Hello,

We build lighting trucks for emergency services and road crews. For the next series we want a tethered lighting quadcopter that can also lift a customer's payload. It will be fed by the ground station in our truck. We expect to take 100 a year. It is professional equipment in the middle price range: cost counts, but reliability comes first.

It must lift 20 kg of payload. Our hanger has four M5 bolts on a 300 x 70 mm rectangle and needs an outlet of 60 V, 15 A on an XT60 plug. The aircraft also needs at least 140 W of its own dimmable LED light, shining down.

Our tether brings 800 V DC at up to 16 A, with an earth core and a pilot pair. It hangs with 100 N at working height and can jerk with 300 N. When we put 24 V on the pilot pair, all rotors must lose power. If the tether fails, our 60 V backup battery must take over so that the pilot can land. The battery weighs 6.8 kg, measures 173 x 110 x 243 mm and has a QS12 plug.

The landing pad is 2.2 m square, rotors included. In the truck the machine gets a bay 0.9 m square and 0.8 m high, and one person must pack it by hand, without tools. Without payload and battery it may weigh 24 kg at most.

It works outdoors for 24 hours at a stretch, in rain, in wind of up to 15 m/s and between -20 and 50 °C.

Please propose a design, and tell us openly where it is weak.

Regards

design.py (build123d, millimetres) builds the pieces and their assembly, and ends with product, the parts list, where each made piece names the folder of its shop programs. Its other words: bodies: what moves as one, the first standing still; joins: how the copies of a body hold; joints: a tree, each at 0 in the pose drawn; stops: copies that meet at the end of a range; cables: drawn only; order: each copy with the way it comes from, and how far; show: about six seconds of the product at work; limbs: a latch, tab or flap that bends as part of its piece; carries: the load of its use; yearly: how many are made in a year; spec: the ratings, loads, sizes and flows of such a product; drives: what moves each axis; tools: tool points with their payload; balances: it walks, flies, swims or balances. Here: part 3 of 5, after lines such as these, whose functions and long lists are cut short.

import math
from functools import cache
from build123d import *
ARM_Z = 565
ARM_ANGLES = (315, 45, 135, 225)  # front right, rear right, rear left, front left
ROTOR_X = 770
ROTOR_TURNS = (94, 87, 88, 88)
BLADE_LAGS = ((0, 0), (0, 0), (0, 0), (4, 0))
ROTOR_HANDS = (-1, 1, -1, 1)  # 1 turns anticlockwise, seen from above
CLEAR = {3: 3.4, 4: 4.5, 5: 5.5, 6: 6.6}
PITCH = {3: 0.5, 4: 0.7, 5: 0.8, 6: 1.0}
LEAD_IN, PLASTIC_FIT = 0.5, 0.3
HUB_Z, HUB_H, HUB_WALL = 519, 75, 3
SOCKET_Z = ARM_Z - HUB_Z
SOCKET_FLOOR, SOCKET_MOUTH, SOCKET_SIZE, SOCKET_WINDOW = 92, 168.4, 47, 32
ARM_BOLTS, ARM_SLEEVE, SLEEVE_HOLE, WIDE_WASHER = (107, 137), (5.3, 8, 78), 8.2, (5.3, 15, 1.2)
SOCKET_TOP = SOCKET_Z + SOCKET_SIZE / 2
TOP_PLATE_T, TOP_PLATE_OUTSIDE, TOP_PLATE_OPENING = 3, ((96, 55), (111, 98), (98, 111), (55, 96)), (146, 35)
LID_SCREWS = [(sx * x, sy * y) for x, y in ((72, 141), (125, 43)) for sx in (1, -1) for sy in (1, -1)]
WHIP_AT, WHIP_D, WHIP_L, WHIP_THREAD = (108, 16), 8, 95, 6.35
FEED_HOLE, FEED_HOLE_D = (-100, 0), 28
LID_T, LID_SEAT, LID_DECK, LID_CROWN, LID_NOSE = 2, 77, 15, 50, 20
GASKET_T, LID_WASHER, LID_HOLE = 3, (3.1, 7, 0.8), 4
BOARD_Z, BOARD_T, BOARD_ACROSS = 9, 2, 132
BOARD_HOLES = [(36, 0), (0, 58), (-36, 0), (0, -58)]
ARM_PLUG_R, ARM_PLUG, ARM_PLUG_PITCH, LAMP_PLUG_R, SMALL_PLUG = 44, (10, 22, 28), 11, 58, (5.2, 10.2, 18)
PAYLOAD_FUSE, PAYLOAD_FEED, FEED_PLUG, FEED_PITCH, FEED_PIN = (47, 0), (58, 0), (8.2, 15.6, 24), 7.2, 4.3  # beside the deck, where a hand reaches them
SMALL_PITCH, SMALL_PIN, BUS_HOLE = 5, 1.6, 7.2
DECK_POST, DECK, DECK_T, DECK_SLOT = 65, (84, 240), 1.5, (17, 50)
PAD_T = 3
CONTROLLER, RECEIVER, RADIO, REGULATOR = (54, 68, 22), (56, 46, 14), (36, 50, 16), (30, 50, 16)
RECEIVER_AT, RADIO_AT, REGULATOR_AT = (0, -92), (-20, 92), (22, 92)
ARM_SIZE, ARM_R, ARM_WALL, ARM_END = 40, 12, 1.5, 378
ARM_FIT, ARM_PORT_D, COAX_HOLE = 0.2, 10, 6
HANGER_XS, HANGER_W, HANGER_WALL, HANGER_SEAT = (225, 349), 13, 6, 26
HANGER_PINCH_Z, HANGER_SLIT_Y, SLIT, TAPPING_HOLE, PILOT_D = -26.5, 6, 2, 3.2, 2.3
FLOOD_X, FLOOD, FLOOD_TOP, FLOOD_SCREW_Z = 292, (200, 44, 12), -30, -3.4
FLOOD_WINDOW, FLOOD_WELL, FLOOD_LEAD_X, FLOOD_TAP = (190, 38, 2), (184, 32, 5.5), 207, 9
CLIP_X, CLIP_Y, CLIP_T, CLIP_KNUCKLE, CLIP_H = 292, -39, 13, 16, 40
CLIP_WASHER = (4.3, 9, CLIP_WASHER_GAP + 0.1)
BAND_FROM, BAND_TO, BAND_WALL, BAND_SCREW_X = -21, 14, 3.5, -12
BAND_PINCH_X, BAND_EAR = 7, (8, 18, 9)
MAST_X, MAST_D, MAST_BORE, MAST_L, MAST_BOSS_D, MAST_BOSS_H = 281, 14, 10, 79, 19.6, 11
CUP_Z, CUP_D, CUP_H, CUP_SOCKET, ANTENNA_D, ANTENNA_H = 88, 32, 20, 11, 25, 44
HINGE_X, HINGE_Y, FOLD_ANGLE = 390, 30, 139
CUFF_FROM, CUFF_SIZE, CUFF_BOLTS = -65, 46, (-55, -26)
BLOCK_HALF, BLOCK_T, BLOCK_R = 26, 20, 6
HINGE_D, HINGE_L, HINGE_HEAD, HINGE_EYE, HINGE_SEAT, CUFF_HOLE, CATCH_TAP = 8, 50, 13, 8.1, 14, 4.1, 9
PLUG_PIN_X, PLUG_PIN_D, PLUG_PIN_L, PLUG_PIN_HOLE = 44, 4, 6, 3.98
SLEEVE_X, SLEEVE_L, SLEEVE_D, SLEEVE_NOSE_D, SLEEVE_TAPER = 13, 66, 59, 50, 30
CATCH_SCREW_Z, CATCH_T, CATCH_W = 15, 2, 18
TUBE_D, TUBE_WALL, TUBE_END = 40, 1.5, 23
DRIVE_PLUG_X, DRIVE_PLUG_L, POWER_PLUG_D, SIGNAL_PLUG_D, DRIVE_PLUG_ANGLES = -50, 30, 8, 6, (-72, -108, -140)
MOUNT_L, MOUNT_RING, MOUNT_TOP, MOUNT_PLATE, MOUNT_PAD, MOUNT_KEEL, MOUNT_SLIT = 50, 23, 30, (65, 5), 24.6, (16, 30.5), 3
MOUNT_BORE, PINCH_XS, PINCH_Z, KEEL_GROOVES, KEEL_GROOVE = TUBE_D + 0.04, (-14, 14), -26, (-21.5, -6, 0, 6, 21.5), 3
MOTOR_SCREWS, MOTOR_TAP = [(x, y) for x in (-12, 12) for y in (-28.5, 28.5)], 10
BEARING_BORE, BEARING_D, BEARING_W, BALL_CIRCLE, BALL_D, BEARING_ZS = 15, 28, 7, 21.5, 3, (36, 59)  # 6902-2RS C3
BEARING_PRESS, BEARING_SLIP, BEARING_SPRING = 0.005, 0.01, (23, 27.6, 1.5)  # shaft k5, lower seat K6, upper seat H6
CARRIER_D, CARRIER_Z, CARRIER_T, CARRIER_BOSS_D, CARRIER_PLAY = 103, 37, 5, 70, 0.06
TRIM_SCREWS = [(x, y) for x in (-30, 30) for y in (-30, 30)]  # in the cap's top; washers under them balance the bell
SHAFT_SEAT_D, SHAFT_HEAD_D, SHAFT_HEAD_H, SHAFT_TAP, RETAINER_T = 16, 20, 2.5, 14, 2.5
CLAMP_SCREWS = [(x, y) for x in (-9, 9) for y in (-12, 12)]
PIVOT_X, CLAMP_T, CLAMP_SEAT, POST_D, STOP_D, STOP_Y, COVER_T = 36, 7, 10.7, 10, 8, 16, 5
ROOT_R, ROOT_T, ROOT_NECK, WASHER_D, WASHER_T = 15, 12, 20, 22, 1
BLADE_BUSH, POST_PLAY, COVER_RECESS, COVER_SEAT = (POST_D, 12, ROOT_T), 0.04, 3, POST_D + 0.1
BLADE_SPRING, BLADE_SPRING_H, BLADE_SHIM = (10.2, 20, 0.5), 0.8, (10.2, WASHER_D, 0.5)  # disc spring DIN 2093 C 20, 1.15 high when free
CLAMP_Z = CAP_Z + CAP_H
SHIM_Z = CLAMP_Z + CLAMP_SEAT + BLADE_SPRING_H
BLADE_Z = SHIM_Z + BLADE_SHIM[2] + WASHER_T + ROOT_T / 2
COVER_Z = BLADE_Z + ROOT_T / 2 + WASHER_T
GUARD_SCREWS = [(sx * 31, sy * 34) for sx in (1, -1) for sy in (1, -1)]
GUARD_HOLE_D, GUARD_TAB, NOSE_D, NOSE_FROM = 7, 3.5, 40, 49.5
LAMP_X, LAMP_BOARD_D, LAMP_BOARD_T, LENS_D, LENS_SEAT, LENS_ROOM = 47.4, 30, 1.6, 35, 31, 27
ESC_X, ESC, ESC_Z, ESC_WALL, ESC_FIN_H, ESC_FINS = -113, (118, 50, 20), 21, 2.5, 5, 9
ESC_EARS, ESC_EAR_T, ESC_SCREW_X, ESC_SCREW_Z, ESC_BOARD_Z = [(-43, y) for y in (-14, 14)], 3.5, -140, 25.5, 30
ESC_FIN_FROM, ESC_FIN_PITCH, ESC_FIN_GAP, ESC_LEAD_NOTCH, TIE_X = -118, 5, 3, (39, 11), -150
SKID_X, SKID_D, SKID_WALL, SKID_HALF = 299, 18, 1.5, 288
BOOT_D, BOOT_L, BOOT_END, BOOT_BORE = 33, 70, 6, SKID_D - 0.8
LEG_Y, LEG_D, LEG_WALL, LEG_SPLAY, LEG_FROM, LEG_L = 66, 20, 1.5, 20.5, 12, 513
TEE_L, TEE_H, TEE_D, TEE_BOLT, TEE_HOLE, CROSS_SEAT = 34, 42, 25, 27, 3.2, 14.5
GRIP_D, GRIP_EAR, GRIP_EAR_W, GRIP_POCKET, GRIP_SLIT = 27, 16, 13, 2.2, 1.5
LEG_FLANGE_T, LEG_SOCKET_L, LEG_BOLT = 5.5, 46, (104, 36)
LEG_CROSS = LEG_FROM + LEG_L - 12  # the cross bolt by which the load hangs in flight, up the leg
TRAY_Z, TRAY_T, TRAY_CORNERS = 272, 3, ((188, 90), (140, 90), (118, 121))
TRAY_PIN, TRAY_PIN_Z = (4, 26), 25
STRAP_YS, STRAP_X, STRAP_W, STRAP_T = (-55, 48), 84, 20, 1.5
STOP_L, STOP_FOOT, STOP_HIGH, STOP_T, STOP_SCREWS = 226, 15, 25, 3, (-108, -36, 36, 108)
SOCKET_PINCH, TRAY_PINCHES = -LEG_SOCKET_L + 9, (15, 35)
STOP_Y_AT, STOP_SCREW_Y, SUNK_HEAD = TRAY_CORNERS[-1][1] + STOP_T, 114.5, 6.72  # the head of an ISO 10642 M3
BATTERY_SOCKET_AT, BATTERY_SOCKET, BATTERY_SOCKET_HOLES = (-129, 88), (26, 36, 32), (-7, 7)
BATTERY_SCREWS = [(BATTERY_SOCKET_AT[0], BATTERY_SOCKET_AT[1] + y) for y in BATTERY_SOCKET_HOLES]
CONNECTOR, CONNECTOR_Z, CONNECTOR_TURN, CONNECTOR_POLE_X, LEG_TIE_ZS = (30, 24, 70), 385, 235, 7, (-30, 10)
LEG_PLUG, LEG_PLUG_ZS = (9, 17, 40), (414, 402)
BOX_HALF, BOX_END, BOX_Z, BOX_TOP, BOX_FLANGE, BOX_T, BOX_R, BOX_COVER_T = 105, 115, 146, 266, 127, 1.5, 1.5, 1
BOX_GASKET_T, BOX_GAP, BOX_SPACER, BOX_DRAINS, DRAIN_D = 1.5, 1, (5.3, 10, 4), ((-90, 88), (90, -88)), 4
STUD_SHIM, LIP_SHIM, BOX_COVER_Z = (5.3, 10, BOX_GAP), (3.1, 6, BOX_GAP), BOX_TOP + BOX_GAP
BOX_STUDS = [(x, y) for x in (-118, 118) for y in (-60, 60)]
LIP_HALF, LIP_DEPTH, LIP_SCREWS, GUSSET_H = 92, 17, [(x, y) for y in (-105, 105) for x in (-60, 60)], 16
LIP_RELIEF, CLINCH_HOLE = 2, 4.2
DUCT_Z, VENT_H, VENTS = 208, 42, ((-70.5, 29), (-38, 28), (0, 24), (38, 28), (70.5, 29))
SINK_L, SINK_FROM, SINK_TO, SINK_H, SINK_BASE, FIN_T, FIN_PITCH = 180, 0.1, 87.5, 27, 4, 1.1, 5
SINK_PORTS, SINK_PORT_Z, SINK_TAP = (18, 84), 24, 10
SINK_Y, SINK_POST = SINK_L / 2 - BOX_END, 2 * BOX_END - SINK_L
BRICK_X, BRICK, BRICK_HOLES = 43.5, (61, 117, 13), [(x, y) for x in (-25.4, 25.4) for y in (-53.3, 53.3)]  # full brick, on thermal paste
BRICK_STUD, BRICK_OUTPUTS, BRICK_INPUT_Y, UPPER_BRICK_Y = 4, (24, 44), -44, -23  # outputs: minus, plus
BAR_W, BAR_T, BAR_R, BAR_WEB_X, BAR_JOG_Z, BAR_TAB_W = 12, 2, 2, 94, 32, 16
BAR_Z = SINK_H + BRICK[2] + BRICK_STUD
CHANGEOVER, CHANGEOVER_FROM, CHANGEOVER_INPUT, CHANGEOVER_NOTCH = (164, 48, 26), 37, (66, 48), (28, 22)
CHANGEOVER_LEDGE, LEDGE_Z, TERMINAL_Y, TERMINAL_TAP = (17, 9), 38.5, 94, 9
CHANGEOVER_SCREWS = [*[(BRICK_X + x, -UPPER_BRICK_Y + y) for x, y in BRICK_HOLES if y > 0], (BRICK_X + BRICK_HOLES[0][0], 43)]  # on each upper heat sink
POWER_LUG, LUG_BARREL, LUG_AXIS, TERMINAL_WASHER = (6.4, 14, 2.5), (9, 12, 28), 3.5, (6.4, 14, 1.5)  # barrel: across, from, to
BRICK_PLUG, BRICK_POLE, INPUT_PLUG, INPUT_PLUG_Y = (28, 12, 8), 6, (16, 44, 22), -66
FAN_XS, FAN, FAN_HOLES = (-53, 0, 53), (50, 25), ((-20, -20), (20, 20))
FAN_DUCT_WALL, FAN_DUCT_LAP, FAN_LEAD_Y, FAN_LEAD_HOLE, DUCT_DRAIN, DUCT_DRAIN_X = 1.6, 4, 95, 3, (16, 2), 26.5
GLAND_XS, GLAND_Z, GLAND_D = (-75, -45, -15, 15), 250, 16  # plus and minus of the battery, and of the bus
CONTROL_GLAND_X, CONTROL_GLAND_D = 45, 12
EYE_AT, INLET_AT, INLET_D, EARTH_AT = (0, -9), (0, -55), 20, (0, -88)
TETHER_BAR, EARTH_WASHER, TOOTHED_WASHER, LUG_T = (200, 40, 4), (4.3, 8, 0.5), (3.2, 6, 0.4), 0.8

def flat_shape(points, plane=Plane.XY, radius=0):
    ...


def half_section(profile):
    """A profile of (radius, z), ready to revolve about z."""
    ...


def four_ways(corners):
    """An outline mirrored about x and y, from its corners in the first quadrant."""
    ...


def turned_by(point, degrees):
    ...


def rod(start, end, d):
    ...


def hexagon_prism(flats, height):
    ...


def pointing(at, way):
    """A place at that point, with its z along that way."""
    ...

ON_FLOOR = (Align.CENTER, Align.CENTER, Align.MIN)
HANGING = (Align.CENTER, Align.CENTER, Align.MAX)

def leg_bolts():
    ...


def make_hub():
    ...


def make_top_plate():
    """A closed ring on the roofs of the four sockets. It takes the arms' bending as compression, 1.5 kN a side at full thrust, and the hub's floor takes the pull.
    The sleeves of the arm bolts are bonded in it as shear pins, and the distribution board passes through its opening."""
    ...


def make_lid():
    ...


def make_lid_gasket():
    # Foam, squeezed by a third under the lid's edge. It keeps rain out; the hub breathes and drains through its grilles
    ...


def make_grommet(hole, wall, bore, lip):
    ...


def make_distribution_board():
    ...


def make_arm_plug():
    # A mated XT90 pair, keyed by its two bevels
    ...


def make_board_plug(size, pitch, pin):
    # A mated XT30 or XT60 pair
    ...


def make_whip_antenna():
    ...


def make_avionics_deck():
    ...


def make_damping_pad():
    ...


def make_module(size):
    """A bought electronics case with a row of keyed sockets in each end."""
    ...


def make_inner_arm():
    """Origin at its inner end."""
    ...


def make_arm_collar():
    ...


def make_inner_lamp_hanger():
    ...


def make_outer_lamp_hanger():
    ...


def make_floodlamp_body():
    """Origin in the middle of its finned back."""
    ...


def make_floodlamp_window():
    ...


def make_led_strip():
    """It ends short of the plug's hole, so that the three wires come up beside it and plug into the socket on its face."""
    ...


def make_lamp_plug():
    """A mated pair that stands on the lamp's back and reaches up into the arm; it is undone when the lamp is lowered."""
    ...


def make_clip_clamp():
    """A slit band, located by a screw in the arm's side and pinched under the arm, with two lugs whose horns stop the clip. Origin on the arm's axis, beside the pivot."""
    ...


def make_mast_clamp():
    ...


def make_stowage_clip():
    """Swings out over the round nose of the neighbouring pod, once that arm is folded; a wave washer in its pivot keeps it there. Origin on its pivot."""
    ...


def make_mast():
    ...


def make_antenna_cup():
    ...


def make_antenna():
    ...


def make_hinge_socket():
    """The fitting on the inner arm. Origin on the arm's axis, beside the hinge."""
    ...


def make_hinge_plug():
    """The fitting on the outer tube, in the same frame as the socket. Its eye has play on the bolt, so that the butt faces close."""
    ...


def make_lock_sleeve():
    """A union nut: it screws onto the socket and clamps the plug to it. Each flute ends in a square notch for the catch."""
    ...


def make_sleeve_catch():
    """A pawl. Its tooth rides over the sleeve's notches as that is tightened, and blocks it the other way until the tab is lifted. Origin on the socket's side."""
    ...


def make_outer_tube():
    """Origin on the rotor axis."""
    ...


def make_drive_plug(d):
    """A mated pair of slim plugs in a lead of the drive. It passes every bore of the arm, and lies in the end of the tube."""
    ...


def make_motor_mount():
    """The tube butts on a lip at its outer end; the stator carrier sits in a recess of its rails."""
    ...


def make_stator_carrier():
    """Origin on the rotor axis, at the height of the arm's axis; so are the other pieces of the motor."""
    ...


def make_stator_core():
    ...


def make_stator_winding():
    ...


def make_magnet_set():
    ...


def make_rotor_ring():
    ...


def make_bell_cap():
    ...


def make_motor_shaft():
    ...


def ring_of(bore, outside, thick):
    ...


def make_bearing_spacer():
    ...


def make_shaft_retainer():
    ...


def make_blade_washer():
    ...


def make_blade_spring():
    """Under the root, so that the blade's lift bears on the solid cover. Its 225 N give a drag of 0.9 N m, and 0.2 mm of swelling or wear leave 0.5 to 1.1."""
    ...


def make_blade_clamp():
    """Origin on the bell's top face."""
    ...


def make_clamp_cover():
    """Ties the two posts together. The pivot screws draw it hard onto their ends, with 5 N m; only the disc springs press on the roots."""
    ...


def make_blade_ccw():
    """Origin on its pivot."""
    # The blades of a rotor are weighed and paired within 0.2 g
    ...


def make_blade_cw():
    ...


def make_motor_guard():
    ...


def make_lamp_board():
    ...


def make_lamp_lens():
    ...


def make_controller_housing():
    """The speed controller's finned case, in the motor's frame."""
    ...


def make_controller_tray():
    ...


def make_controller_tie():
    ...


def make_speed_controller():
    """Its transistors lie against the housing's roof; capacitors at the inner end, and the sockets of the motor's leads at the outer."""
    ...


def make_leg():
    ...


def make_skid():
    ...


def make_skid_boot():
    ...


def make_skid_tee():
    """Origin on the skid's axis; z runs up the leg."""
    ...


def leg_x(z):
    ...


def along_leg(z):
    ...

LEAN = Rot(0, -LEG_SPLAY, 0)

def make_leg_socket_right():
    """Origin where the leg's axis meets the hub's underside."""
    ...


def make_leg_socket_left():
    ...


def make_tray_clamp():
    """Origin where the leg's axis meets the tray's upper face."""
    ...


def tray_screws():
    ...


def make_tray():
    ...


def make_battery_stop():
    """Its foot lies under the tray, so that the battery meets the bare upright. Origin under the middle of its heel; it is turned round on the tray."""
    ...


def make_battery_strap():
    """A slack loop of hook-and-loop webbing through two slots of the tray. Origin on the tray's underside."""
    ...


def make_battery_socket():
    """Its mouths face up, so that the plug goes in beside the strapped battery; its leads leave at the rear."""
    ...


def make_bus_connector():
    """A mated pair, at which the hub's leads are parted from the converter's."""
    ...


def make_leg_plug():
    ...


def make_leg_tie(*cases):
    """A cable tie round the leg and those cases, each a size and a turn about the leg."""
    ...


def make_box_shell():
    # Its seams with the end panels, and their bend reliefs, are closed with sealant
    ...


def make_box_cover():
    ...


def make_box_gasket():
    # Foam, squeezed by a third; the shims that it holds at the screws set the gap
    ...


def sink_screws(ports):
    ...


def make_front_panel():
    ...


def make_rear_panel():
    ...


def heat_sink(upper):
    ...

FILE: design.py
def make_heat_sink():
    return heat_sink(False)


def make_upper_heat_sink():
    return heat_sink(True)


def make_fan_duct():
    """Joins the heat sinks to the rear panel round the fans, so that the cooling air and its rain pass no live part.
    A 2.5 mm fillet of silicone round its outside bonds and seals it to the panel, and lets it swell with the heat."""
    inside, start = (2 * (SINK_TO + PLASTIC_FIT), 2 * (SINK_H + PLASTIC_FIT)), BOX_END - SINK_POST - FAN_DUCT_LAP
    with BuildPart() as duct:
        with BuildSketch(Plane.XZ.offset(-BOX_END)), Locations((0, DUCT_Z)):
            RectangleRounded(*[size + 2 * FAN_DUCT_WALL for size in inside], FAN_DUCT_WALL)
            Rectangle(*inside, mode=Mode.SUBTRACT)
        extrude(amount=BOX_END - start)
        chamfer(duct.faces().sort_by(Axis.Y)[0].inner_wires().edges(), LEAD_IN)
        add([rod((x, FAN_LEAD_Y, DUCT_Z), (x, FAN_LEAD_Y, BOX_TOP), FAN_LEAD_HOLE) for x in FAN_XS], mode=Mode.SUBTRACT)
    return duct.part


def make_input_plug():
    """The tether socket's pigtail ends in it, between the upper bricks, where it is mated before the cover goes on."""
    width, length, height = INPUT_PLUG
    with BuildPart() as plug:
        Box(width, length, height, align=ON_FLOOR)
        chamfer(plug.edges().filter_by(Axis.Y).group_by(Axis.Z)[-1].sort_by(Axis.X)[0], 1)
        with Locations((0, length / 4, height)):
            Box(width, 0.6, 2, mode=Mode.SUBTRACT)
            Box(6, 10, 2, align=ON_FLOOR)
    return plug.part


def make_converter_brick():
    """Its input is a sealed plug, keyed by a bevel on the side of plus, which is its own +x."""
    with BuildPart() as brick:
        Box(*BRICK, align=ON_FLOOR)
        fillet(brick.edges().filter_by(Axis.Z), 2)
        with Locations(*BRICK_HOLES):
            Cylinder(1.65, BRICK[2], align=ON_FLOOR, mode=Mode.SUBTRACT)
        with Locations(*[(0, y, BRICK[2]) for y in BRICK_OUTPUTS]):
            Cylinder(5, BRICK_STUD, align=ON_FLOOR)
            with Locations((0, 0, BRICK_STUD)):
                Cylinder(2, 8, align=HANGING, mode=Mode.SUBTRACT)
        with Locations((0, BRICK_INPUT_Y, BRICK[2])):
            Box(*BRICK_PLUG, align=ON_FLOOR)
        chamfer(brick.edges().group_by(Axis.Z)[-1].sort_by(Axis.X)[-1], 3)
    return brick.part


def busbar_legs(side):
    """The y of its upper and its lower leg. Side 1 is plus, which goes round the heat sinks on the right; -1 is minus, on the left."""
    lower = BRICK_OUTPUTS[side > 0]
    return lower + UPPER_BRICK_Y, lower


def busbar_leg(side, upper):
    """One leg from above, as far as its bend. The upper one has a tab for the changeover module's terminal."""
    y, (tab_x, tab_y) = busbar_legs(side)[not upper], CHANGEOVER_INPUT
    tip, bend = -BRICK_X - BAR_W / 2, BAR_WEB_X - BAR_T / 2 - BAR_R
    with BuildSketch() as leg:
        with Locations((side * (tip + bend) / 2, y)):
            Rectangle(bend - tip, BAR_W)
        if upper:
            with Locations((side * tab_x, y)):
                Rectangle(BAR_TAB_W, tab_y + BAR_TAB_W / 2 - y, align=(Align.CENTER, Align.MIN))
        fillet([v for v in leg.vertices() if side * v.X < bend - 1], 2)
        with Locations((BRICK_X, y), (-BRICK_X, y)):
            Circle(CLEAR[4] / 2, mode=Mode.SUBTRACT)
        if upper:
            with Locations((side * tab_x, tab_y)):
                Circle(CLEAR[6] / 2, mode=Mode.SUBTRACT)
    return leg.sketch


def busbar_web(side):
    """Between the two bends, as (y, z)."""
    (upper, lower), top = busbar_legs(side), BAR_Z - BAR_R
    middle = [(upper, top), (upper, BAR_JOG_Z), (lower, -BAR_JOG_Z), (lower, -top)]
    return [*[(y - BAR_W / 2, z) for y, z in middle], *[(y + BAR_W / 2, z) for y, z in reversed(middle)]]


def busbar(side):
    """One piece of copper joins that pole of all four bricks, and is bolted straight to the changeover module, M6. Heat-shrink sleeve covers all but its contact faces."""
    inner = BAR_WEB_X - BAR_T / 2
    with BuildPart() as bar:
        extrude(flat_shape(busbar_web(side), Plane.YZ.offset(side * BAR_WEB_X)), BAR_T / 2, both=True)
        for up, y in zip((1, -1), busbar_legs(side)):
            extrude(Plane.XY.offset(up * BAR_Z) * busbar_leg(side, up > 0), BAR_T, dir=(0, 0, up))
            with BuildSketch(Plane.XZ.offset(-y)), Locations((side * (inner - BAR_R), up * (BAR_Z - BAR_R))):
                Circle(BAR_R + BAR_T)
                Circle(BAR_R, mode=Mode.SUBTRACT)
                Rectangle(BAR_W, BAR_W, align=[Align.MIN if s > 0 else Align.MAX for s in (side, up)], mode=Mode.INTERSECT)
            extrude(amount=BAR_W / 2, both=True)
    return bar.part


def make_busbar():
    return busbar(1)


def make_return_busbar():
    return busbar(-1)


def changeover_screws():
    return [(s * x, y) for x, y in CHANGEOVER_SCREWS for s in (1, -1)]


def changeover_terminals():
    """M6: the two for the busbars, then one behind each large gland."""
    return [*[(s * CHANGEOVER_INPUT[0], CHANGEOVER_INPUT[1], BAR_Z) for s in (1, -1)], *[(x, TERMINAL_Y, LEDGE_Z) for x in GLAND_XS]]


def make_changeover():
    """Its baseplate lies on both upper heat sinks, on thermal paste, in the fans' air: 36 W in a hover, 72 W at 250 A. Origin in the middle of the air duct."""
    (width, length, height), front = CHANGEOVER, (Align.CENTER, Align.MIN, Align.MIN)
    with BuildPart() as module:
        with Locations((0, CHANGEOVER_FROM, SINK_H)):
            Box(*CHANGEOVER, align=front)
        fillet(module.edges().filter_by(Axis.Z).group_by(Axis.Y)[0], 3)
        with Locations((0, CHANGEOVER_FROM + length, LEDGE_Z - CHANGEOVER_LEDGE[1])):
            Box(width, *CHANGEOVER_LEDGE, align=front)
        with Locations(*[(s * (width - CHANGEOVER_NOTCH[0]) / 2, CHANGEOVER_FROM, BAR_Z) for s in (1, -1)]):
            Box(*CHANGEOVER_NOTCH, height, align=front, mode=Mode.SUBTRACT)
        with Locations(*[(*at, SINK_H + height) for at in changeover_screws()]):
            CounterBoreHole(CLEAR[3] / 2, 3.5, height - BRICK[2])
        with Locations(*changeover_terminals()):
            Cylinder(3, TERMINAL_TAP, align=HANGING, mode=Mode.SUBTRACT)
        with Locations((0, CHANGEOVER_FROM, SINK_H + 6), (CONTROL_GLAND_X, CHANGEOVER_FROM + length, GLAND_Z - DUCT_Z + 2)):
            Box(12, 5, 7, mode=Mode.SUBTRACT)  # keyed sockets for the pilot pair and the control cable
    return module.part


def make_power_lug():
    # Crimped on its 25 mm2 lead
    (bore, width, thick), (across, start, end) = POWER_LUG, LUG_BARREL
    with BuildPart() as lug:
        with BuildSketch():
            Circle(width / 2)
            Polygon((-width / 2, 0), (width / 2, 0), (across / 2, start + 2), (-across / 2, start + 2), align=None)
            Circle(bore / 2, mode=Mode.SUBTRACT)
        extrude(amount=thick)
        add(rod((0, start, LUG_AXIS), (0, end, LUG_AXIS), across))
    return lug.part


def make_fan():
    size, depth = FAN
    with BuildPart() as fan:
        with BuildSketch():
            RectangleRounded(size, size, 4)
            Circle(size / 2 - 1.2, mode=Mode.SUBTRACT)
            with GridLocations(40, 40, 2, 2):
                Circle(1.6, mode=Mode.SUBTRACT)
        extrude(amount=depth)
        Cylinder(11, depth - 2, align=ON_FLOOR)
        Box(size - 1, 2.5, 2, align=ON_FLOOR)
        with Locations((0, 0, depth / 2)), PolarLocations(16.5, 7):
            Box(12.5, 1, 16, rotation=(40, 0, 0))
    return fan.part


def make_tether_bar():
    """Carries the tether's pull across the box's floor to its walls."""
    with BuildPart() as bar:
        with BuildSketch() as shape:
            Polygon(*four_ways([(TETHER_BAR[0] / 2, TETHER_BAR[1] / 4), (15, TETHER_BAR[1] / 2)]), align=None)
            fillet(shape.vertices(), 4)
            Circle(CLEAR[6] / 2, mode=Mode.SUBTRACT)
        extrude(amount=TETHER_BAR[2])
    return bar.part


def make_earth_lug(bore, outside):
    r = outside / 2
    with BuildPart() as lug:
        add(ring_of(bore, outside, LUG_T))
        with Locations((0, r + 2, 0)):
            Box(4, 6, LUG_T, align=ON_FLOOR)
        add(rod((0, r + 3.5, 2), (0, r + 9, 2), 4))
    return lug.part

def make_tether_eye():
    # DIN 580 M6
    with BuildPart() as eye:
        Cylinder(3, 13, align=HANGING)
        Cylinder(8.5, 6, align=ON_FLOOR)
        with Locations((0, 0, 17)):
            Torus(11, 3, rotation=(90, 0, 0))
    return eye.part


def make_tether_socket():
    with BuildPart() as socket:
        revolve(half_section([(0, -11), (INLET_D / 2, -11), (INLET_D / 2, 0), (14, 0), (14, 3), (11, 3), (11, 15), (9, 15), (9, 5), (0, 5)]), Axis.Z)
        with Locations((4, 0, 5), (-4, 0, 5), (0, -5, 5)):
            Cylinder(1.2, 8, align=ON_FLOOR)
        with Locations((2, 4.5, 5), (-2, 4.5, 5)):
            Cylinder(0.5, 7, align=ON_FLOOR)
        with Locations((0, 9, 5)):
            Box(2, 2, 10, align=ON_FLOOR)
    return socket.part


# ======== Standard parts

CAP_HEADS = {3: (5.5, 3, 2.5), 4: (7, 4, 3), 5: (8.5, 5, 4), 6: (10, 6, 5)}  # across, high, key
BUTTON_HEADS = {3: (5.7, 1.65, 2), 4: (7.6, 2.2, 2.5), 5: (9.5, 2.75, 3)}
LOCK_NUTS = {3: (5.5, 2.4, 4), 4: (7, 3.2, 5), 5: (8, 4.7, 6.2), 6: (10, 5.2, 7)}  # across flats, hexagon, whole height


def keyed_screw(profile, key):
    top = max(z for _, z in profile)
    with BuildPart() as screw:
        revolve(half_section(profile), Axis.Z)
        with BuildSketch(Plane.XY.offset(top)):
            RegularPolygon(key / 2, 6, major_radius=False)
        extrude(amount=-0.55 * top, mode=Mode.SUBTRACT)
    return screw.part


@cache
def make_cap_screw(d, length):
    head, high, key = CAP_HEADS[d]
    return keyed_screw([(0, -length), (d / 2, -length), (d / 2, 0), (head / 2, 0), (head / 2, 0.9 * high), (0.45 * head, high), (0, high)], key)


@cache
def make_button_screw(d, length):
    head, high, key = BUTTON_HEADS[d]
    return keyed_screw([(0, -length), (d / 2, -length), (d / 2, 0), (head / 2, 0), (head / 2, 0.15 * high), (0.45 * head, 0.4 * high), (0.22 * head, high), (0, high)], key)


def make_sunk_screw(length):
    # ISO 10642 M3
    with BuildPart() as screw:
        revolve(half_section([(0, -length), (1.5, -length), (1.5, 1.5 - SUNK_HEAD / 2), (SUNK_HEAD / 2, 0), (0, 0)]), Axis.Z)
        add(hexagon_prism(2, 1.1).moved(Pos(0, 0, -1.1)), mode=Mode.SUBTRACT)
    return screw.part


@cache
def make_tapping_screw(d, length):
    head, high = 1.9 * d, 0.83 * d
    with BuildPart() as screw:
        revolve(half_section([(0, -length), (0.1 * d, -length), (d / 2, 0.8 * d - length), (d / 2, 0), (head / 2, 0), (head / 2, 0.58 * high), (0.33 * head, high), (0, high)]), Axis.Z)
        with Locations((0, 0, high)):
            Box(d, 0.6, high, mode=Mode.SUBTRACT)
            Box(0.6, d, high, mode=Mode.SUBTRACT)
    return screw.part


def make_hinge_bolt():
    # ISO 7379 shoulder screw, 8 x 50, M6
    r = HINGE_D / 2 - 0.015
    return keyed_screw([(0, -HINGE_L - 11), (3, -HINGE_L - 11), (3, -HINGE_L), (r, -HINGE_L), (r, 0), (HINGE_HEAD / 2, 0), (HINGE_HEAD / 2, 5), (6, 5.5), (0, 5.5)], 4)


@cache
def make_nut(d, flats, hexagon, height):
    with BuildPart() as nut:
        add(hexagon_prism(flats, hexagon))
        if height > hexagon:
            with Locations((0, 0, hexagon)):
                Cone(0.47 * flats, 0.4 * flats, height - hexagon, align=ON_FLOOR)
        Cylinder(d / 2, height, align=ON_FLOOR, mode=Mode.SUBTRACT)
    return nut.part


def make_lock_nut(d):
    return make_nut(d, *LOCK_NUTS[d])


def make_insert(d, length):
    with BuildPart() as insert:
        revolve(half_section([(d / 2, 0), (d / 2, -length), (d / 2 + 0.5, -length), (d / 2 + 0.5, 0)]), Axis.Z)
    return insert.part


def make_clinch_nut():
    with BuildPart() as nut:
        revolve(half_section([(1.5, -0.9), (CLINCH_HOLE / 2, -0.9), (CLINCH_HOLE / 2, 0), (3.15, 0), (3.15, 1.5), (1.5, 1.5)]), Axis.Z)
    return nut.part


def make_hex_post(length):
    with BuildPart() as post:
        add(hexagon_prism(5.5, length))
        Cylinder(1.5, 6, align=HANGING)
        with Locations((0, 0, length)):
            Cylinder(1.5, 9, align=HANGING, mode=Mode.SUBTRACT)
    return post.part


def make_gland(d, bore, flats, across, height):
    r, neck, way = across / 2, min(d, across - 6) / 2, bore / 2
    with BuildPart() as gland:
        revolve(half_section([(way, -8), (d / 2, -8), (d / 2, 0), (neck, 0), (neck, 5.5), (r, 5.5), (r, height - 6), (neck, height), (way, height)]), Axis.Z)
        add(make_nut(bore, flats, 3.5, 3.5))
    return gland.part


def make_bearing_inner_ring():
    with BuildPart() as ring:
        add(ring_of(BEARING_BORE, 19.2, BEARING_W))
        with Locations((0, 0, BEARING_W / 2)):
            Torus(BALL_CIRCLE / 2, BALL_D / 2 + 0.05, mode=Mode.SUBTRACT)
    return ring.part


def make_bearing_outer_ring():
    with BuildPart() as ring:
        add(ring_of(19.6, BEARING_D, BEARING_W))
        chamfer(ring.edges().filter_by(GeomType.CIRCLE).sort_by(SortBy.RADIUS)[-2:], 0.3)
        with Locations((0, 0, BEARING_W / 2)):
            Torus(BALL_CIRCLE / 2, BALL_D / 2)
    return ring.part


def make_dowel(d, length):
    with BuildPart() as dowel:
        Cylinder(d / 2, length, align=ON_FLOOR)
        chamfer(dowel.edges().filter_by(GeomType.CIRCLE), 0.1 * d)
    return dowel.part


def make_spring_pin(d, length):
    with BuildPart() as pin:
        add(make_dowel(d, length))
        Cylinder(0.3 * d, length, align=ON_FLOOR, mode=Mode.SUBTRACT)
        Box(d, 0.4, length, align=(Align.MIN, Align.CENTER, Align.MIN), mode=Mode.SUBTRACT)
    return pin.part


# ======== Places

UP, DOWN, OUT, IN, LEFT, RIGHT = (0, 0, 1), (0, 0, -1), (1, 0, 0), (-1, 0, 0), (0, 1, 0), (0, -1, 0)
HUB = Pos(0, 0, HUB_Z)
ARMS = [Pos(0, 0, ARM_Z) * Rot(0, 0, angle) for angle in ARM_ANGLES]
MAST_ARMS, PLAIN_ARMS = (0, 3), (1, 2)
HINGES = [arm * Pos(HINGE_X, 0, 0) for arm in ARMS]
CATCHES = [hinge * Pos(0, -BLOCK_HALF, 0) * Rot(90, 0, 0) for hinge in HINGES]
CLIPS = [arm * Pos(CLIP_X, CLIP_Y, 0) for arm in ARMS]
FLOODS = [arm * Pos(FLOOD_X, 0, FLOOD_TOP) for arm in ARMS]
MASTS = [ARMS[k] * Pos(MAST_X, 0, 0) for k in MAST_ARMS]
DRIVES = [arm * Pos(ROTOR_X, 0, 0) for arm in ARMS]
ROTORS = [drive * Rot(0, 0, turn) for drive, turn in zip(DRIVES, ROTOR_TURNS)]
PIVOTS = [[rotor * Rot(0, 0, turn) * Pos(PIVOT_X, 0, 0) * Rot(0, 0, lag) for turn, lag in zip((0, 180), lags)] for rotor, lags in zip(ROTORS, BLADE_LAGS)]
ALONG_ARM = Rot(0, 90, 0)
SIDES = [Rot(0, 0, turn) for turn in (0, 180)]
SKIDS = [side * Pos(SKID_X, 0, BOOT_D / 2) * LEAN for side in SIDES]
LEGS = [skid * Pos(0, y, 0) for skid in SKIDS for y in (-LEG_Y, LEG_Y)]  # in the order of the arms
LEG_TOPS = [side * Pos(leg_x(HUB_Z), y, HUB_Z) for side in SIDES for y in (-LEG_Y, LEG_Y)]
TRAY_CLAMPS = [side * Pos(leg_x(TRAY_Z + TRAY_T), y, TRAY_Z + TRAY_T) for side in SIDES for y in (-LEG_Y, LEG_Y)]
PINCHES = [top * LEAN * Pos(GRIP_EAR, 0, SOCKET_PINCH) for top in LEG_TOPS] + [clamp * LEAN * Pos(GRIP_EAR, 0, z) for clamp in TRAY_CLAMPS for z in TRAY_PINCHES]
BOOTS = [[pointing((x, s * (SKID_HALF + BOOT_END), BOOT_D / 2), (0, -s, 0)) for x in (SKID_X, -SKID_X)] for s in (-1, 1)]
CONNECTOR_AT = LEGS[2] * Pos(0, 0, along_leg(CONNECTOR_Z)) * Rot(0, 0, CONNECTOR_TURN)
LEG_PLUGS = [LEGS[k] * Pos(0, 0, along_leg(z)) * Rot(0, 0, 90) for k, z in zip((1, 2), LEG_PLUG_ZS)]
SMALL_PLUGS = [(turned_by((LAMP_PLUG_R, 0), angle), angle) for angle in ARM_ANGLES]
DECK_Z = HUB_Z + BOARD_Z + BOARD_T + DECK_POST
DECK_TOP = DECK_Z + DECK_T
LID_Z = HUB_Z + LID_SEAT
DUCT = Pos(0, SINK_Y, DUCT_Z)
SINKS = [DUCT * turn for turn in (Rot(), Rot(0, 0, 180), Rot(0, 180, 0), Rot(180, 0, 0))]
BRICKS = [DUCT * Rot(0, turn, 0) * Pos(x, y, SINK_H) for turn, y in ((0, UPPER_BRICK_Y), (180, 0)) for x in (BRICK_X, -BRICK_X)]
POWER_LUGS = [DUCT * Pos(*at) for at in changeover_terminals()[2:]]
TERMINALS = [DUCT * Pos(*at) * Pos(0, 0, BAR_T if n < 2 else POWER_LUG[2]) for n, at in enumerate(changeover_terminals())]
SINK_LUGS = [Plane((sx * SINK_PORTS[1], SINK_Y, DUCT_Z + sz * SINK_H), x_dir=(-sz, 0, 0), z_dir=(0, 0, sz)).location for sz in (1, -1) for sx in (1, -1)]
# Every screw of the case bites through the paint with a toothed washer, and so earths its sheet
SINK_SCREWS = [pointing((x, -BOX_END - BOX_T, z), RIGHT) for x, z in sink_screws(SINK_PORTS)]
POST_SCREWS = [pointing((x, BOX_END + BOX_T, z), LEFT) for x, z in sink_screws(SINK_PORTS[1:])]
FLOOR_SCREWS = [pointing((*at, BOX_Z), DOWN) for at in LIP_SCREWS]
COVER_SCREWS = [Pos(*at, BOX_COVER_Z + BOX_COVER_T) for at in LIP_SCREWS]
ON_WASHER = Pos(0, 0, TOOTHED_WASHER[2])
DRIVE_PLUGS = [turned_by((TUBE_D / 2 - TUBE_WALL - d / 2, 0), angle) for d, angle in zip((POWER_PLUG_D, POWER_PLUG_D, SIGNAL_PLUG_D), DRIVE_PLUG_ANGLES)]  # as (y, z)
FANS = [Plane((x, BOX_END, DUCT_Z), x_dir=OUT, z_dir=RIGHT).location for x in FAN_XS]
HANGER_HALVES = [size / 2 + HANGER_WALL for size in (ARM_SIZE, CUFF_SIZE)]

if __name__ == "__main__":
    cap, button, nut = make_cap_screw, make_button_screw, make_lock_nut
    arm_grommet, small_plug, leg_plug = make_grommet(ARM_PORT_D, ARM_WALL, 7, 1.5), make_board_plug(SMALL_PLUG, SMALL_PITCH, SMALL_PIN), make_leg_plug()
    arm_sleeve, wide_washer, toothed_washer = ring_of(*ARM_SLEEVE), ring_of(*WIDE_WASHER), ring_of(*TOOTHED_WASHER)
    lamp_plug, power_plug, signal_plug = make_lamp_plug(), make_drive_plug(POWER_PLUG_D), make_drive_plug(SIGNAL_PLUG_D)
    arm_plug, deck_post, sink_post = make_arm_plug(), make_hex_post(DECK_POST), make_hex_post(SINK_POST)
    insert_m3, insert_m4, washer_m5, clinch_nut = make_insert(3, 5), make_insert(4, 8), ring_of(5.3, 10, 1), make_clinch_nut()
    inner_arm, collar, inner_hanger, outer_hanger = make_inner_arm(), make_arm_collar(), make_inner_lamp_hanger(), make_outer_lamp_hanger()
    flood, flood_window, led_strip = make_floodlamp_body(), make_floodlamp_window(), make_led_strip()
    clip_clamp, mast_clamp, clip = make_clip_clamp(), make_mast_clamp(), make_stowage_clip()
    mast, cup, antenna = make_mast(), make_antenna_cup(), make_antenna()
    socket, plug, sleeve, catch, hinge_bolt = make_hinge_socket(), make_hinge_plug(), make_lock_sleeve(), make_sleeve_catch(), make_hinge_bolt()
    tube, tube_pin, mount, carrier = make_outer_tube(), make_dowel(PLUG_PIN_D, PLUG_PIN_L), make_motor_mount(), make_stator_carrier()
    core, winding, magnets, ring, bell = make_stator_core(), make_stator_winding(), make_magnet_set(), make_rotor_ring(), make_bell_cap()
    shaft, spacer, retainer = make_motor_shaft(), make_bearing_spacer(), make_shaft_retainer()
    inner_ring, outer_ring, bush = make_bearing_inner_ring(), make_bearing_outer_ring(), ring_of(*BLADE_BUSH)
    blade_clamp, clamp_cover, blade_washer, blade_ccw, blade_cw = make_blade_clamp(), make_clamp_cover(), make_blade_washer(), make_blade_ccw(), make_blade_cw()
    blade_spring, blade_shim = make_blade_spring(), ring_of(*BLADE_SHIM)
    guard, lamp_board, lens = make_motor_guard(), make_lamp_board(), make_lamp_lens()
    housing, esc_tray, esc, esc_tie = make_controller_housing(), make_controller_tray(), make_speed_controller(), make_controller_tie()
    leg, skid, boot, tee, tray_clamp = make_leg(), make_skid(), make_skid_boot(), make_skid_tee(), make_tray_clamp()
    socket_right, socket_left, strap = make_leg_socket_right(), make_leg_socket_left(), make_battery_strap()
    sink, upper_sink, brick, fan, gland = make_heat_sink(), make_upper_heat_sink(), make_converter_brick(), make_fan(), make_gland(GLAND_D, 9, 19, 21.2, 25)
    power_lug, terminal_washer = make_power_lug(), ring_of(*TERMINAL_WASHER)
    tray_pin, stop_screw, sink_lug = make_spring_pin(*TRAY_PIN), make_sunk_screw(6), make_earth_lug(*TOOTHED_WASHER[:2])
    assembly = Compound(children=[
        HUB * make_hub(),  # Hub-1
        HUB * Pos(0, 0, SOCKET_TOP) * make_top_plate(),  # Top plate-1
        Pos(0, 0, LID_Z) * make_lid(),  # Lid-1
        Pos(0, 0, HUB_Z + HUB_H) * make_lid_gasket(),  # Lid gasket-1
        *[Pos(*at, LID_Z + LID_DECK - LID_T) * insert_m3 for at in LID_SCREWS],  # Lid insert
        *[Pos(*at, LID_Z + LID_DECK) * ring_of(*LID_WASHER) for at in LID_SCREWS],  # Lid washer
        *[Pos(*at, LID_Z + LID_DECK + LID_WASHER[2]) * button(3, 8) for at in LID_SCREWS],  # Lid screw
        HUB * Pos(*FEED_HOLE) * make_grommet(FEED_HOLE_D, HUB_WALL, FEED_HOLE_D - 4, 2),  # Feed grommet-1
        *[HUB * Pos(*at, BOARD_Z) * insert_m3 for at in BOARD_HOLES],  # Board insert
        HUB * Pos(0, 0, BOARD_Z) * make_distribution_board(),  # Distribution board-1
        *[HUB * Rot(0, 0, angle) * Pos(ARM_PLUG_R, 0, BOARD_Z + BOARD_T) * arm_plug for angle in ARM_ANGLES],  # Arm plug
        *[HUB * Pos(*at, BOARD_Z + BOARD_T) * Rot(0, 0, turn) * small_plug for at, turn in SMALL_PLUGS],  # Small plug
        HUB * Pos(*PAYLOAD_FEED, BOARD_Z + BOARD_T) * make_board_plug(FEED_PLUG, FEED_PITCH, FEED_PIN),  # Feed plug-1
        HUB * pointing((*WHIP_AT, 0), DOWN) * make_whip_antenna(),  # Radio antenna-1
        HUB * Pos(*WHIP_AT, HUB_WALL) * make_nut(WHIP_THREAD, 8, 2, 2),  # Antenna nut-1
        *[HUB * Pos(*at, BOARD_Z + BOARD_T) * deck_post for at in BOARD_HOLES],  # Deck post
        Pos(0, 0, DECK_Z) * make_avionics_deck(),  # Avionics deck-1
        *[Pos(*at, DECK_TOP) * button(3, 8) for at in BOARD_HOLES],  # Deck screw
        Pos(0, 0, DECK_TOP) * make_damping_pad(),  # Damping pad-1
        Pos(0, 0, DECK_TOP + PAD_T) * make_module(CONTROLLER),  # Flight controller-1
        Pos(*RECEIVER_AT, DECK_TOP) * make_module(RECEIVER),  # RTK receiver-1
        Pos(*RADIO_AT, DECK_TOP) * make_module(RADIO),  # Radio-1
        Pos(*REGULATOR_AT, DECK_TOP) * make_module(REGULATOR),  # Regulator-1

        *[arm * Pos(SOCKET_FLOOR, 0, 0) * inner_arm for arm in ARMS],  # Inner arm
        *[arm * Pos(x, 0, -SOCKET_Z - LEG_FLANGE_T) * arm_sleeve for arm in ARMS for x in ARM_BOLTS],  # Arm sleeve
        *[arm * Pos(FLOOD_LEAD_X, 0, -ARM_SIZE / 2) * arm_grommet for arm in ARMS],  # Arm grommet
        *[arm * Pos(SOCKET_MOUTH, 0, 0) * ALONG_ARM * collar for arm in ARMS],  # Arm collar
        *[arm * pointing((x, 0, -SOCKET_Z - LEG_FLANGE_T), DOWN) * wide_washer for arm in ARMS for x in ARM_BOLTS],  # Flange washer
        *[arm * pointing((x, 0, -SOCKET_Z - LEG_FLANGE_T - WIDE_WASHER[2]), DOWN) * cap(5, 90) for arm in ARMS for x in ARM_BOLTS],  # Arm bolt
        *[arm * Pos(x, 0, SOCKET_SIZE / 2 + TOP_PLATE_T) * wide_washer for arm in ARMS for x in ARM_BOLTS],  # Arm washer
        *[arm * Pos(x, 0, SOCKET_SIZE / 2 + TOP_PLATE_T + WIDE_WASHER[2]) * nut(5) for arm in ARMS for x in ARM_BOLTS],  # Arm nut
        *[arm * Pos(HANGER_XS[0], 0, 0) * inner_hanger for arm in ARMS],  # Inner lamp hanger
        *[arm * Pos(HANGER_XS[1], 0, 0) * outer_hanger for arm in ARMS],  # Outer lamp hanger
        *[at * flood for at in FLOODS],  # Floodlamp body
        *[at * Pos(0, 0, FLOOD_WELL[2] - FLOOD[2]) * led_strip for at in FLOODS],  # LED strip
        *[at * Pos(0, 0, -FLOOD[2]) * flood_window for at in FLOODS],  # Floodlamp window
        *[arm * Pos(FLOOD_LEAD_X, 0, FLOOD_TOP) * lamp_plug for arm in ARMS],  # Lamp plug
        *[arm * pointing((x, s * HANGER_SEAT, FLOOD_TOP + FLOOD_SCREW_Z), (0, s, 0)) * button(3, 10) for arm in ARMS for s in (1, -1) for x in HANGER_XS],  # Hanger screw
        *[arm * pointing((x, half, HANGER_PINCH_Z), LEFT) * make_tapping_screw(2.9, 32) for arm in ARMS for x, half in zip(HANGER_XS, HANGER_HALVES)],  # Hanger pinch screw
        *[ARMS[k] * Pos(CLIP_X, 0, 0) * mast_clamp for k in MAST_ARMS],  # Mast clamp
        *[ARMS[k] * Pos(CLIP_X, 0, 0) * clip_clamp for k in PLAIN_ARMS],  # Clip clamp
        *[arm * pointing((CLIP_X + BAND_PINCH_X, BAND_EAR[1] / 2, HANGER_PINCH_Z), LEFT) * make_tapping_screw(2.9, 16) for arm in ARMS],  # Band screw
        *[arm * pointing((CLIP_X + BAND_SCREW_X, ARM_SIZE / 2 + BAND_WALL, 0), LEFT) * make_tapping_screw(2.9, 9.5) for arm in ARMS],  # Band locating screw
        *[at * clip for at in CLIPS],  # Stowage clip
        *[at * Pos(0, 0, CLIP_KNUCKLE / 2 - CLIP_WASHER[2]) * ring_of(*CLIP_WASHER) for at in CLIPS],  # Clip washer
        *[at * Pos(0, 0, CLIP_H / 2) * button(4, 45) for at in CLIPS],  # Clip bolt
        *[at * pointing((0, 0, -CLIP_H / 2), DOWN) * nut(4) for at in CLIPS],  # Clip nut
        *[at * Pos(0, 0, ARM_SIZE / 2 - ARM_WALL) * make_grommet(COAX_HOLE, ARM_WALL, 4, 1) for at in MASTS],  # Mast grommet
        *[at * Pos(0, 0, ARM_SIZE / 2) * mast for at in MASTS],  # Mast
        *[at * Pos(0, 0, CUP_Z) * cup for at in MASTS],  # Antenna cup
        *[at * Pos(0, 0, CUP_Z + CUP_SOCKET + 3) * antenna for at in MASTS],  # Antenna

        *[at * socket for at in HINGES],  # Hinge socket
        *[at * pointing((x, CUFF_SIZE / 2, 0), LEFT) * cap(4, 55) for at in HINGES for x in CUFF_BOLTS],  # Cuff bolt
        *[at * pointing((x, -CUFF_SIZE / 2, 0), RIGHT) * nut(4) for at in HINGES for x in CUFF_BOLTS],  # Cuff nut
        *[at * catch for at in CATCHES],  # Sleeve catch
        *[at * pointing((0, -BLOCK_HALF - CATCH_T, z), RIGHT) * button(3, 8) for at in HINGES for z in (-CATCH_SCREW_Z, CATCH_SCREW_Z)],  # Catch screw
        *[at * Pos(0, HINGE_Y, HINGE_L - BLOCK_HALF) * hinge_bolt for at in HINGES],  # Hinge bolt
        *[at * pointing((0, HINGE_Y, -BLOCK_HALF), DOWN) * nut(6) for at in HINGES],  # Hinge nut
        *[at * plug for at in HINGES],  # Hinge plug
        *[at * pointing((PLUG_PIN_X, 0, s * (TUBE_D / 2 - 2)), (0, 0, s)) * tube_pin for at in HINGES for s in (1, -1)],  # Tube pin
        *[at * Pos(SLEEVE_X, 0, 0) * ALONG_ARM * sleeve for at in HINGES],  # Lock sleeve
        *[at * tube for at in DRIVES],  # Outer tube
        *[at * Pos(DRIVE_PLUG_X, *p) * ALONG_ARM * power_plug for at in DRIVES for p in DRIVE_PLUGS[:2]],  # Power plug
        *[at * Pos(DRIVE_PLUG_X, *DRIVE_PLUGS[2]) * ALONG_ARM * signal_plug for at in DRIVES],  # Signal plug

        *[at * mount for at in DRIVES],  # Motor mount
        *[at * pointing((x, MOUNT_KEEL[0] / 2, PINCH_Z), LEFT) * cap(4, 16) for at in DRIVES for x in PINCH_XS],  # Pinch screw
        *[at * carrier for at in DRIVES],  # Stator carrier
        *[at * pointing((*p, MOUNT_TOP - MOUNT_PLATE[1]), DOWN) * cap(4, 12) for at in DRIVES for p in MOTOR_SCREWS],  # Motor screw
        *[at * core for at in DRIVES],  # Stator core
        *[at * winding for at in DRIVES],  # Stator winding
        *[at * Pos(0, 0, z) * outer_ring for at in DRIVES for z in BEARING_ZS],  # Bearing outer ring
        *[at * Pos(0, 0, z) * inner_ring for at in DRIVES for z in BEARING_ZS],  # Bearing inner ring
        *[at * Pos(0, 0, BEARING_ZS[1] - BEARING_SPRING[2]) * ring_of(*BEARING_SPRING) for at in DRIVES],  # Bearing washer
        *[at * Pos(0, 0, BEARING_ZS[0] + BEARING_W) * spacer for at in ROTORS],  # Bearing spacer
        *[at * shaft for at in ROTORS],  # Motor shaft
        *[at * bell for at in ROTORS],  # Bell cap
        *[at * Pos(*p, CLAMP_Z) * button(3, 4) for at in ROTORS for p in TRIM_SCREWS],  # Trim screw
        *[at * ring for at in ROTORS],  # Rotor ring
        *[at * magnets for at in ROTORS],  # Magnet set
        *[at * Pos(0, 0, BEARING_ZS[0] - RETAINER_T) * retainer for at in ROTORS],  # Shaft retainer
        *[at * pointing((0, 0, BEARING_ZS[0] - RETAINER_T), DOWN) * button(5, 12) for at in ROTORS],  # Shaft screw
        *[at * Pos(0, 0, CLAMP_Z) * blade_clamp for at in ROTORS],  # Blade clamp
        *[at * Pos(*p, CLAMP_Z + CLAMP_T) * cap(4, 14) for at in ROTORS for p in CLAMP_SCREWS],  # Clamp screw
        *[at * Pos(0, 0, BLADE_Z - ROOT_T / 2) * bush for pair in PIVOTS for at in pair],  # Blade bush
        *[at * Pos(0, 0, CLAMP_Z + CLAMP_SEAT) * blade_spring for pair in PIVOTS for at in pair],  # Blade spring
        *[at * Pos(0, 0, SHIM_Z) * blade_shim for pair in PIVOTS for at in pair],  # Blade shim
        *[at * Pos(0, 0, z - WASHER_T) * blade_washer for pair in PIVOTS for z in (BLADE_Z - ROOT_T / 2, COVER_Z) for at in pair],  # Blade washer
        *[at * Pos(0, 0, BLADE_Z) * blade_cw for pair, hand in zip(PIVOTS, ROTOR_HANDS) if hand < 0 for at in pair],  # Blade CW
        *[at * Pos(0, 0, BLADE_Z) * blade_ccw for pair, hand in zip(PIVOTS, ROTOR_HANDS) if hand > 0 for at in pair],  # Blade CCW
        *[at * Pos(0, 0, COVER_Z) * clamp_cover for at in ROTORS],  # Clamp cover
        *[at * Pos(0, 0, COVER_Z + COVER_T) * button(5, 12) for pair in PIVOTS for at in pair],  # Pivot screw
        *[at * housing for at in DRIVES],  # Controller housing
        *[at * esc for at in DRIVES],  # Speed controller
        *[at * esc_tray for at in DRIVES],  # Controller tray
        *[at * pointing((ESC_SCREW_X, s * ESC[1] / 2, ESC_SCREW_Z), (0, s, 0)) * make_tapping_screw(2.9, 9.5) for at in DRIVES for s in (1, -1)],  # Tray screw
        *[at * pointing((*p, CARRIER_Z - ESC_EAR_T), DOWN) * cap(3, 8) for at in DRIVES for p in ESC_EARS],  # Ear screw
        *[at * Pos(TIE_X, 0, 0) * esc_tie for at in DRIVES],  # Controller tie
        *[at * guard for at in DRIVES],  # Motor guard
        *[at * pointing((*p, CARRIER_Z - GUARD_TAB), DOWN) * cap(3, 8) for at in DRIVES for p in GUARD_SCREWS],  # Guard screw
        *[at * pointing((0, s * MOUNT_PAD, 0), (0, s, 0)) * button(4, 8) for at in DRIVES for s in (1, -1)],  # Locating screw
        *[at * Pos(LAMP_X, 0, 0) * ALONG_ARM * lamp_board for at in DRIVES],  # Lamp board
        *[at * Pos(LAMP_X + LAMP_BOARD_T, 0, 0) * ALONG_ARM * lens for at in DRIVES],  # Lamp lens

        *[at * socket_left for at in LEG_TOPS[0::2]],  # Leg socket left
        *[at * socket_right for at in LEG_TOPS[1::2]],  # Leg socket right
        *[HUB * pointing((*at, -LEG_FLANGE_T), DOWN) * wide_washer for at in leg_bolts()],  # Lower socket washer
        *[HUB * pointing((*at, -LEG_FLANGE_T - WIDE_WASHER[2]), DOWN) * cap(5, 20) for at in leg_bolts()],  # Socket bolt
        *[HUB * Pos(*at, HUB_WALL) * wide_washer for at in leg_bolts()],  # Socket washer
        *[HUB * Pos(*at, HUB_WALL + WIDE_WASHER[2]) * nut(5) for at in leg_bolts()],  # Socket nut
        *[at * Pos(0, 0, LEG_FROM) * leg for at in LEGS],  # Leg
        *[at * tee for at in LEGS],  # Skid tee
        *[at * skid for at in SKIDS],  # Skid

        *[at * pointing(p, way) * button(3, 35) for at in LEGS for p, way in (((CROSS_SEAT, 0, 0), OUT), ((0, -CROSS_SEAT, TEE_BOLT), RIGHT))],  # Tee bolt
        *[at * pointing(p, way) * nut(3) for at in LEGS for p, way in (((-CROSS_SEAT, 0, 0), IN), ((0, CROSS_SEAT, TEE_BOLT), LEFT))],  # Tee nut
        *[at * pointing((0, -CROSS_SEAT, LEG_CROSS), RIGHT) * button(3, 35) for at in LEGS],  # Leg bolt
        *[at * pointing((0, CROSS_SEAT, LEG_CROSS), LEFT) * nut(3) for at in LEGS],  # Leg nut
        *[at * boot for at in BOOTS[0]],  # Front boot
        *[at * boot for at in BOOTS[1]],  # Rear boot
        *[at * tray_clamp for at in TRAY_CLAMPS],  # Tray clamp
        *[at * LEAN * pointing((0, -TRAY_PIN[1] / 2, TRAY_PIN_Z), LEFT) * tray_pin for at in TRAY_CLAMPS],  # Tray pin
        *[at * pointing((0, -GRIP_EAR_W / 2, 0), RIGHT) * cap(4, 20) for at in PINCHES],  # Grip bolt
        *[at * pointing((0, GRIP_EAR_W / 2, 0), LEFT) * nut(4) for at in PINCHES],  # Grip nut
        *[pointing((*at, TRAY_Z + TRAY_T), DOWN) * insert_m4 for at in tray_screws()],  # Tray insert
        Pos(0, 0, TRAY_Z) * make_tray(),  # Tray-1
        *[pointing((*at, TRAY_Z), DOWN) * button(4, 12) for at in tray_screws()],  # Tray bolt
        Pos(0, STOP_Y_AT, TRAY_Z - STOP_T) * Rot(0, 0, 180) * make_battery_stop(),  # Battery stop-1
        *[Pos(x, STOP_SCREW_Y, TRAY_Z + TRAY_T) * stop_screw for x in STOP_SCREWS],  # Stop bolt
        *[Pos(0, y, TRAY_Z) * Rot(0, 0, turn) * strap for y, turn in zip(STRAP_YS, (0, 180))],  # Battery strap
        Pos(*BATTERY_SOCKET_AT, TRAY_Z + TRAY_T) * make_battery_socket(),  # Battery socket-1
        *[pointing((*at, TRAY_Z), DOWN) * button(3, 8) for at in BATTERY_SCREWS],  # Battery socket screw
        CONNECTOR_AT * make_bus_connector(),  # Bus connector-1
        LEG_PLUGS[0] * leg_plug,  # Payload plug-1
        LEG_PLUGS[1] * leg_plug,  # Charging plug-1
        LEG_PLUGS[0] * make_leg_tie((LEG_PLUG, 0)),  # Plug tie-1
        CONNECTOR_AT * Pos(0, 0, LEG_TIE_ZS[0]) * make_leg_tie((CONNECTOR, 0)),  # Leg tie-1
        CONNECTOR_AT * Pos(0, 0, LEG_TIE_ZS[1]) * make_leg_tie((CONNECTOR, 0), (LEG_PLUG, 90 - CONNECTOR_TURN)),  # Upper leg tie-1

        Location() * make_box_shell(),  # Box shell-1
        Location() * make_box_gasket(),  # Box gasket-1
        *[Pos(*at, BOX_TOP) * ring_of(*LIP_SHIM) for at in LIP_SCREWS],  # Lip shim
        *[Pos(*at, BOX_TOP) * ring_of(*STUD_SHIM) for at in BOX_STUDS],  # Stud shim
        Location() * make_box_cover(),  # Box cover-1
        Location() * make_front_panel(),  # Front panel-1
        Rot(0, 0, 180) * make_rear_panel(),  # Rear panel-1
        *[pointing((*at, z), way) * clinch_nut for at in LIP_SCREWS for z, way in ((BOX_Z + 2 * BOX_T, UP), (BOX_TOP - BOX_T, DOWN))],  # Clinch nut
        *[at * toothed_washer for at in SINK_SCREWS + POST_SCREWS + FLOOR_SCREWS + COVER_SCREWS],  # Case washer
        *[at * ON_WASHER * button(3, 8) for at in FLOOR_SCREWS],  # Floor screw
        *[at * ON_WASHER * button(3, 8) for at in COVER_SCREWS],  # Cover screw
        *[at * upper_sink for at in SINKS[:2]],  # Upper heat sink
        *[at * sink for at in SINKS[2:]],  # Heat sink
        *[at * ON_WASHER * button(3, 8) for at in SINK_SCREWS],  # Sink screw
        *[at * toothed_washer for at in SINK_LUGS],  # Lug washer
        *[at * ON_WASHER * sink_lug for at in SINK_LUGS],  # Sink lug
        *[at * ON_WASHER * Pos(0, 0, LUG_T) * button(3, 6) for at in SINK_LUGS],  # Lug screw
        *[pointing((x, BOX_END - SINK_POST, z), LEFT) * sink_post for x, z in sink_screws(SINK_PORTS[1:])],  # Sink post
        *[at * ON_WASHER * button(3, 8) for at in POST_SCREWS],  # Post screw
        Location() * make_fan_duct(),  # Fan duct-1
        DUCT * Pos(0, INPUT_PLUG_Y, SINK_H) * make_input_plug(),  # Input plug-1
        *[at * brick for at in BRICKS],  # Converter brick
        *[at * Pos(*p, BRICK[2]) * button(3, 18) for at in BRICKS for p in BRICK_HOLES],  # Brick screw
        DUCT * make_changeover(),  # Changeover module-1
        *[DUCT * Pos(*at, SINK_H + BRICK[2]) * button(3, 18) for at in changeover_screws()],  # Module screw
        DUCT * make_busbar(),  # Busbar-1
        DUCT * make_return_busbar(),  # Return busbar-1
        *[at * Pos(0, y, BRICK[2] + BRICK_STUD + BAR_T) * button(4, 8) for at in BRICKS for y in BRICK_OUTPUTS],  # Busbar screw
        *[at * power_lug for at in POWER_LUGS],  # Power lug
        *[at * terminal_washer for at in TERMINALS],  # Terminal washer
        *[at * Pos(0, 0, TERMINAL_WASHER[2]) * cap(6, 12) for at in TERMINALS],  # Terminal screw
        *[at * fan for at in FANS],  # Fan
        *[pointing((x - dx, BOX_END + BOX_T, DUCT_Z + dz), LEFT) * make_tapping_screw(4.2, 9.5) for x in FAN_XS for dx, dz in FAN_HOLES],  # Fan screw
        *[pointing((x, BOX_END + BOX_T, GLAND_Z), LEFT) * gland for x in GLAND_XS],  # Gland
        *[pointing((x, BOX_END, GLAND_Z), RIGHT) * make_nut(GLAND_D, 19, 3, 3) for x in GLAND_XS],  # Gland nut
        pointing((CONTROL_GLAND_X, BOX_END + BOX_T, GLAND_Z), LEFT) * make_gland(CONTROL_GLAND_D, 6.5, 15, 16.7, 22),  # Control gland-1
        pointing((CONTROL_GLAND_X, BOX_END, GLAND_Z), RIGHT) * make_nut(CONTROL_GLAND_D, 15, 3, 3),  # Control gland nut-1
        pointing((*EYE_AT, BOX_Z), DOWN) * make_tether_eye(),  # Tether eye-1
        Pos(*EYE_AT, BOX_Z + BOX_T) * make_tether_bar(),  # Tether bar-1
        Pos(*EYE_AT, BOX_Z + BOX_T + TETHER_BAR[2]) * nut(6),  # Eye nut-1
        pointing((*EARTH_AT, BOX_Z), DOWN) * button(4, 10),  # Earth screw-1
        Pos(*EARTH_AT, BOX_Z + BOX_T) * ring_of(*EARTH_WASHER),  # Earth washer-1
        Pos(*EARTH_AT, BOX_Z + BOX_T + EARTH_WASHER[2]) * make_earth_lug(*EARTH_WASHER[:2]),  # Earth lug-1
        Pos(*EARTH_AT, BOX_Z + BOX_T + EARTH_WASHER[2] + LUG_T) * nut(4),  # Earth nut-1
        pointing((*INLET_AT, BOX_Z), DOWN) * make_tether_socket(),  # Tether socket-1
        Pos(*INLET_AT, BOX_Z + BOX_T) * make_nut(INLET_D, 24, 4, 4),  # Tether socket nut-1
        *[pointing((*at, BOX_TOP - BOX_T), DOWN) * cap(5, 25) for at in BOX_STUDS],  # Box stud
        *[Pos(*at, BOX_COVER_Z + BOX_COVER_T) * ring_of(*BOX_SPACER) for at in BOX_STUDS],  # Box spacer
        *[Pos(*at, TRAY_Z + TRAY_T) * washer_m5 for at in BOX_STUDS],  # Box washer
        *[Pos(*at, TRAY_Z + TRAY_T + 1) * nut(5) for at in BOX_STUDS],  # Box nut
    ])

# ======== The product

BLACK, NYLON = "#1d1d1f anodised aluminium", "#1e1e1e plastic"
AL, AL_HARD, AL_SHEET, AL_PROFILE = "aluminium 6061-T6", "aluminium 7075-T6", "aluminium 5052-H32", "aluminium 6063-T6"


def made(name, material, finish, **more):
    return {name: {"folder": name.lower().replace(" ", "_"), "material": material, "finish": finish, **more}}


def bought(name, sold_as, finish=None, **more):
    return {name: {"bought": sold_as, **({"finish": finish} if finish else {}), **more}}


def thread(d, start, end, male=False, pitch=None):
    return {"male": male, "d": d, "pitch": pitch or PITCH[d], "from": list(start), "to": list(end)}


def post_threads(length):
    return [thread(3, (0, 0, 0), (0, 0, -6), male=True), thread(3, (0, 0, length), (0, 0, length - 9))]


STATOR = "wound stator 96 x 20, 36 slots, 100 rpm/V, 60 V 130 A peak, windings sealed in resin"
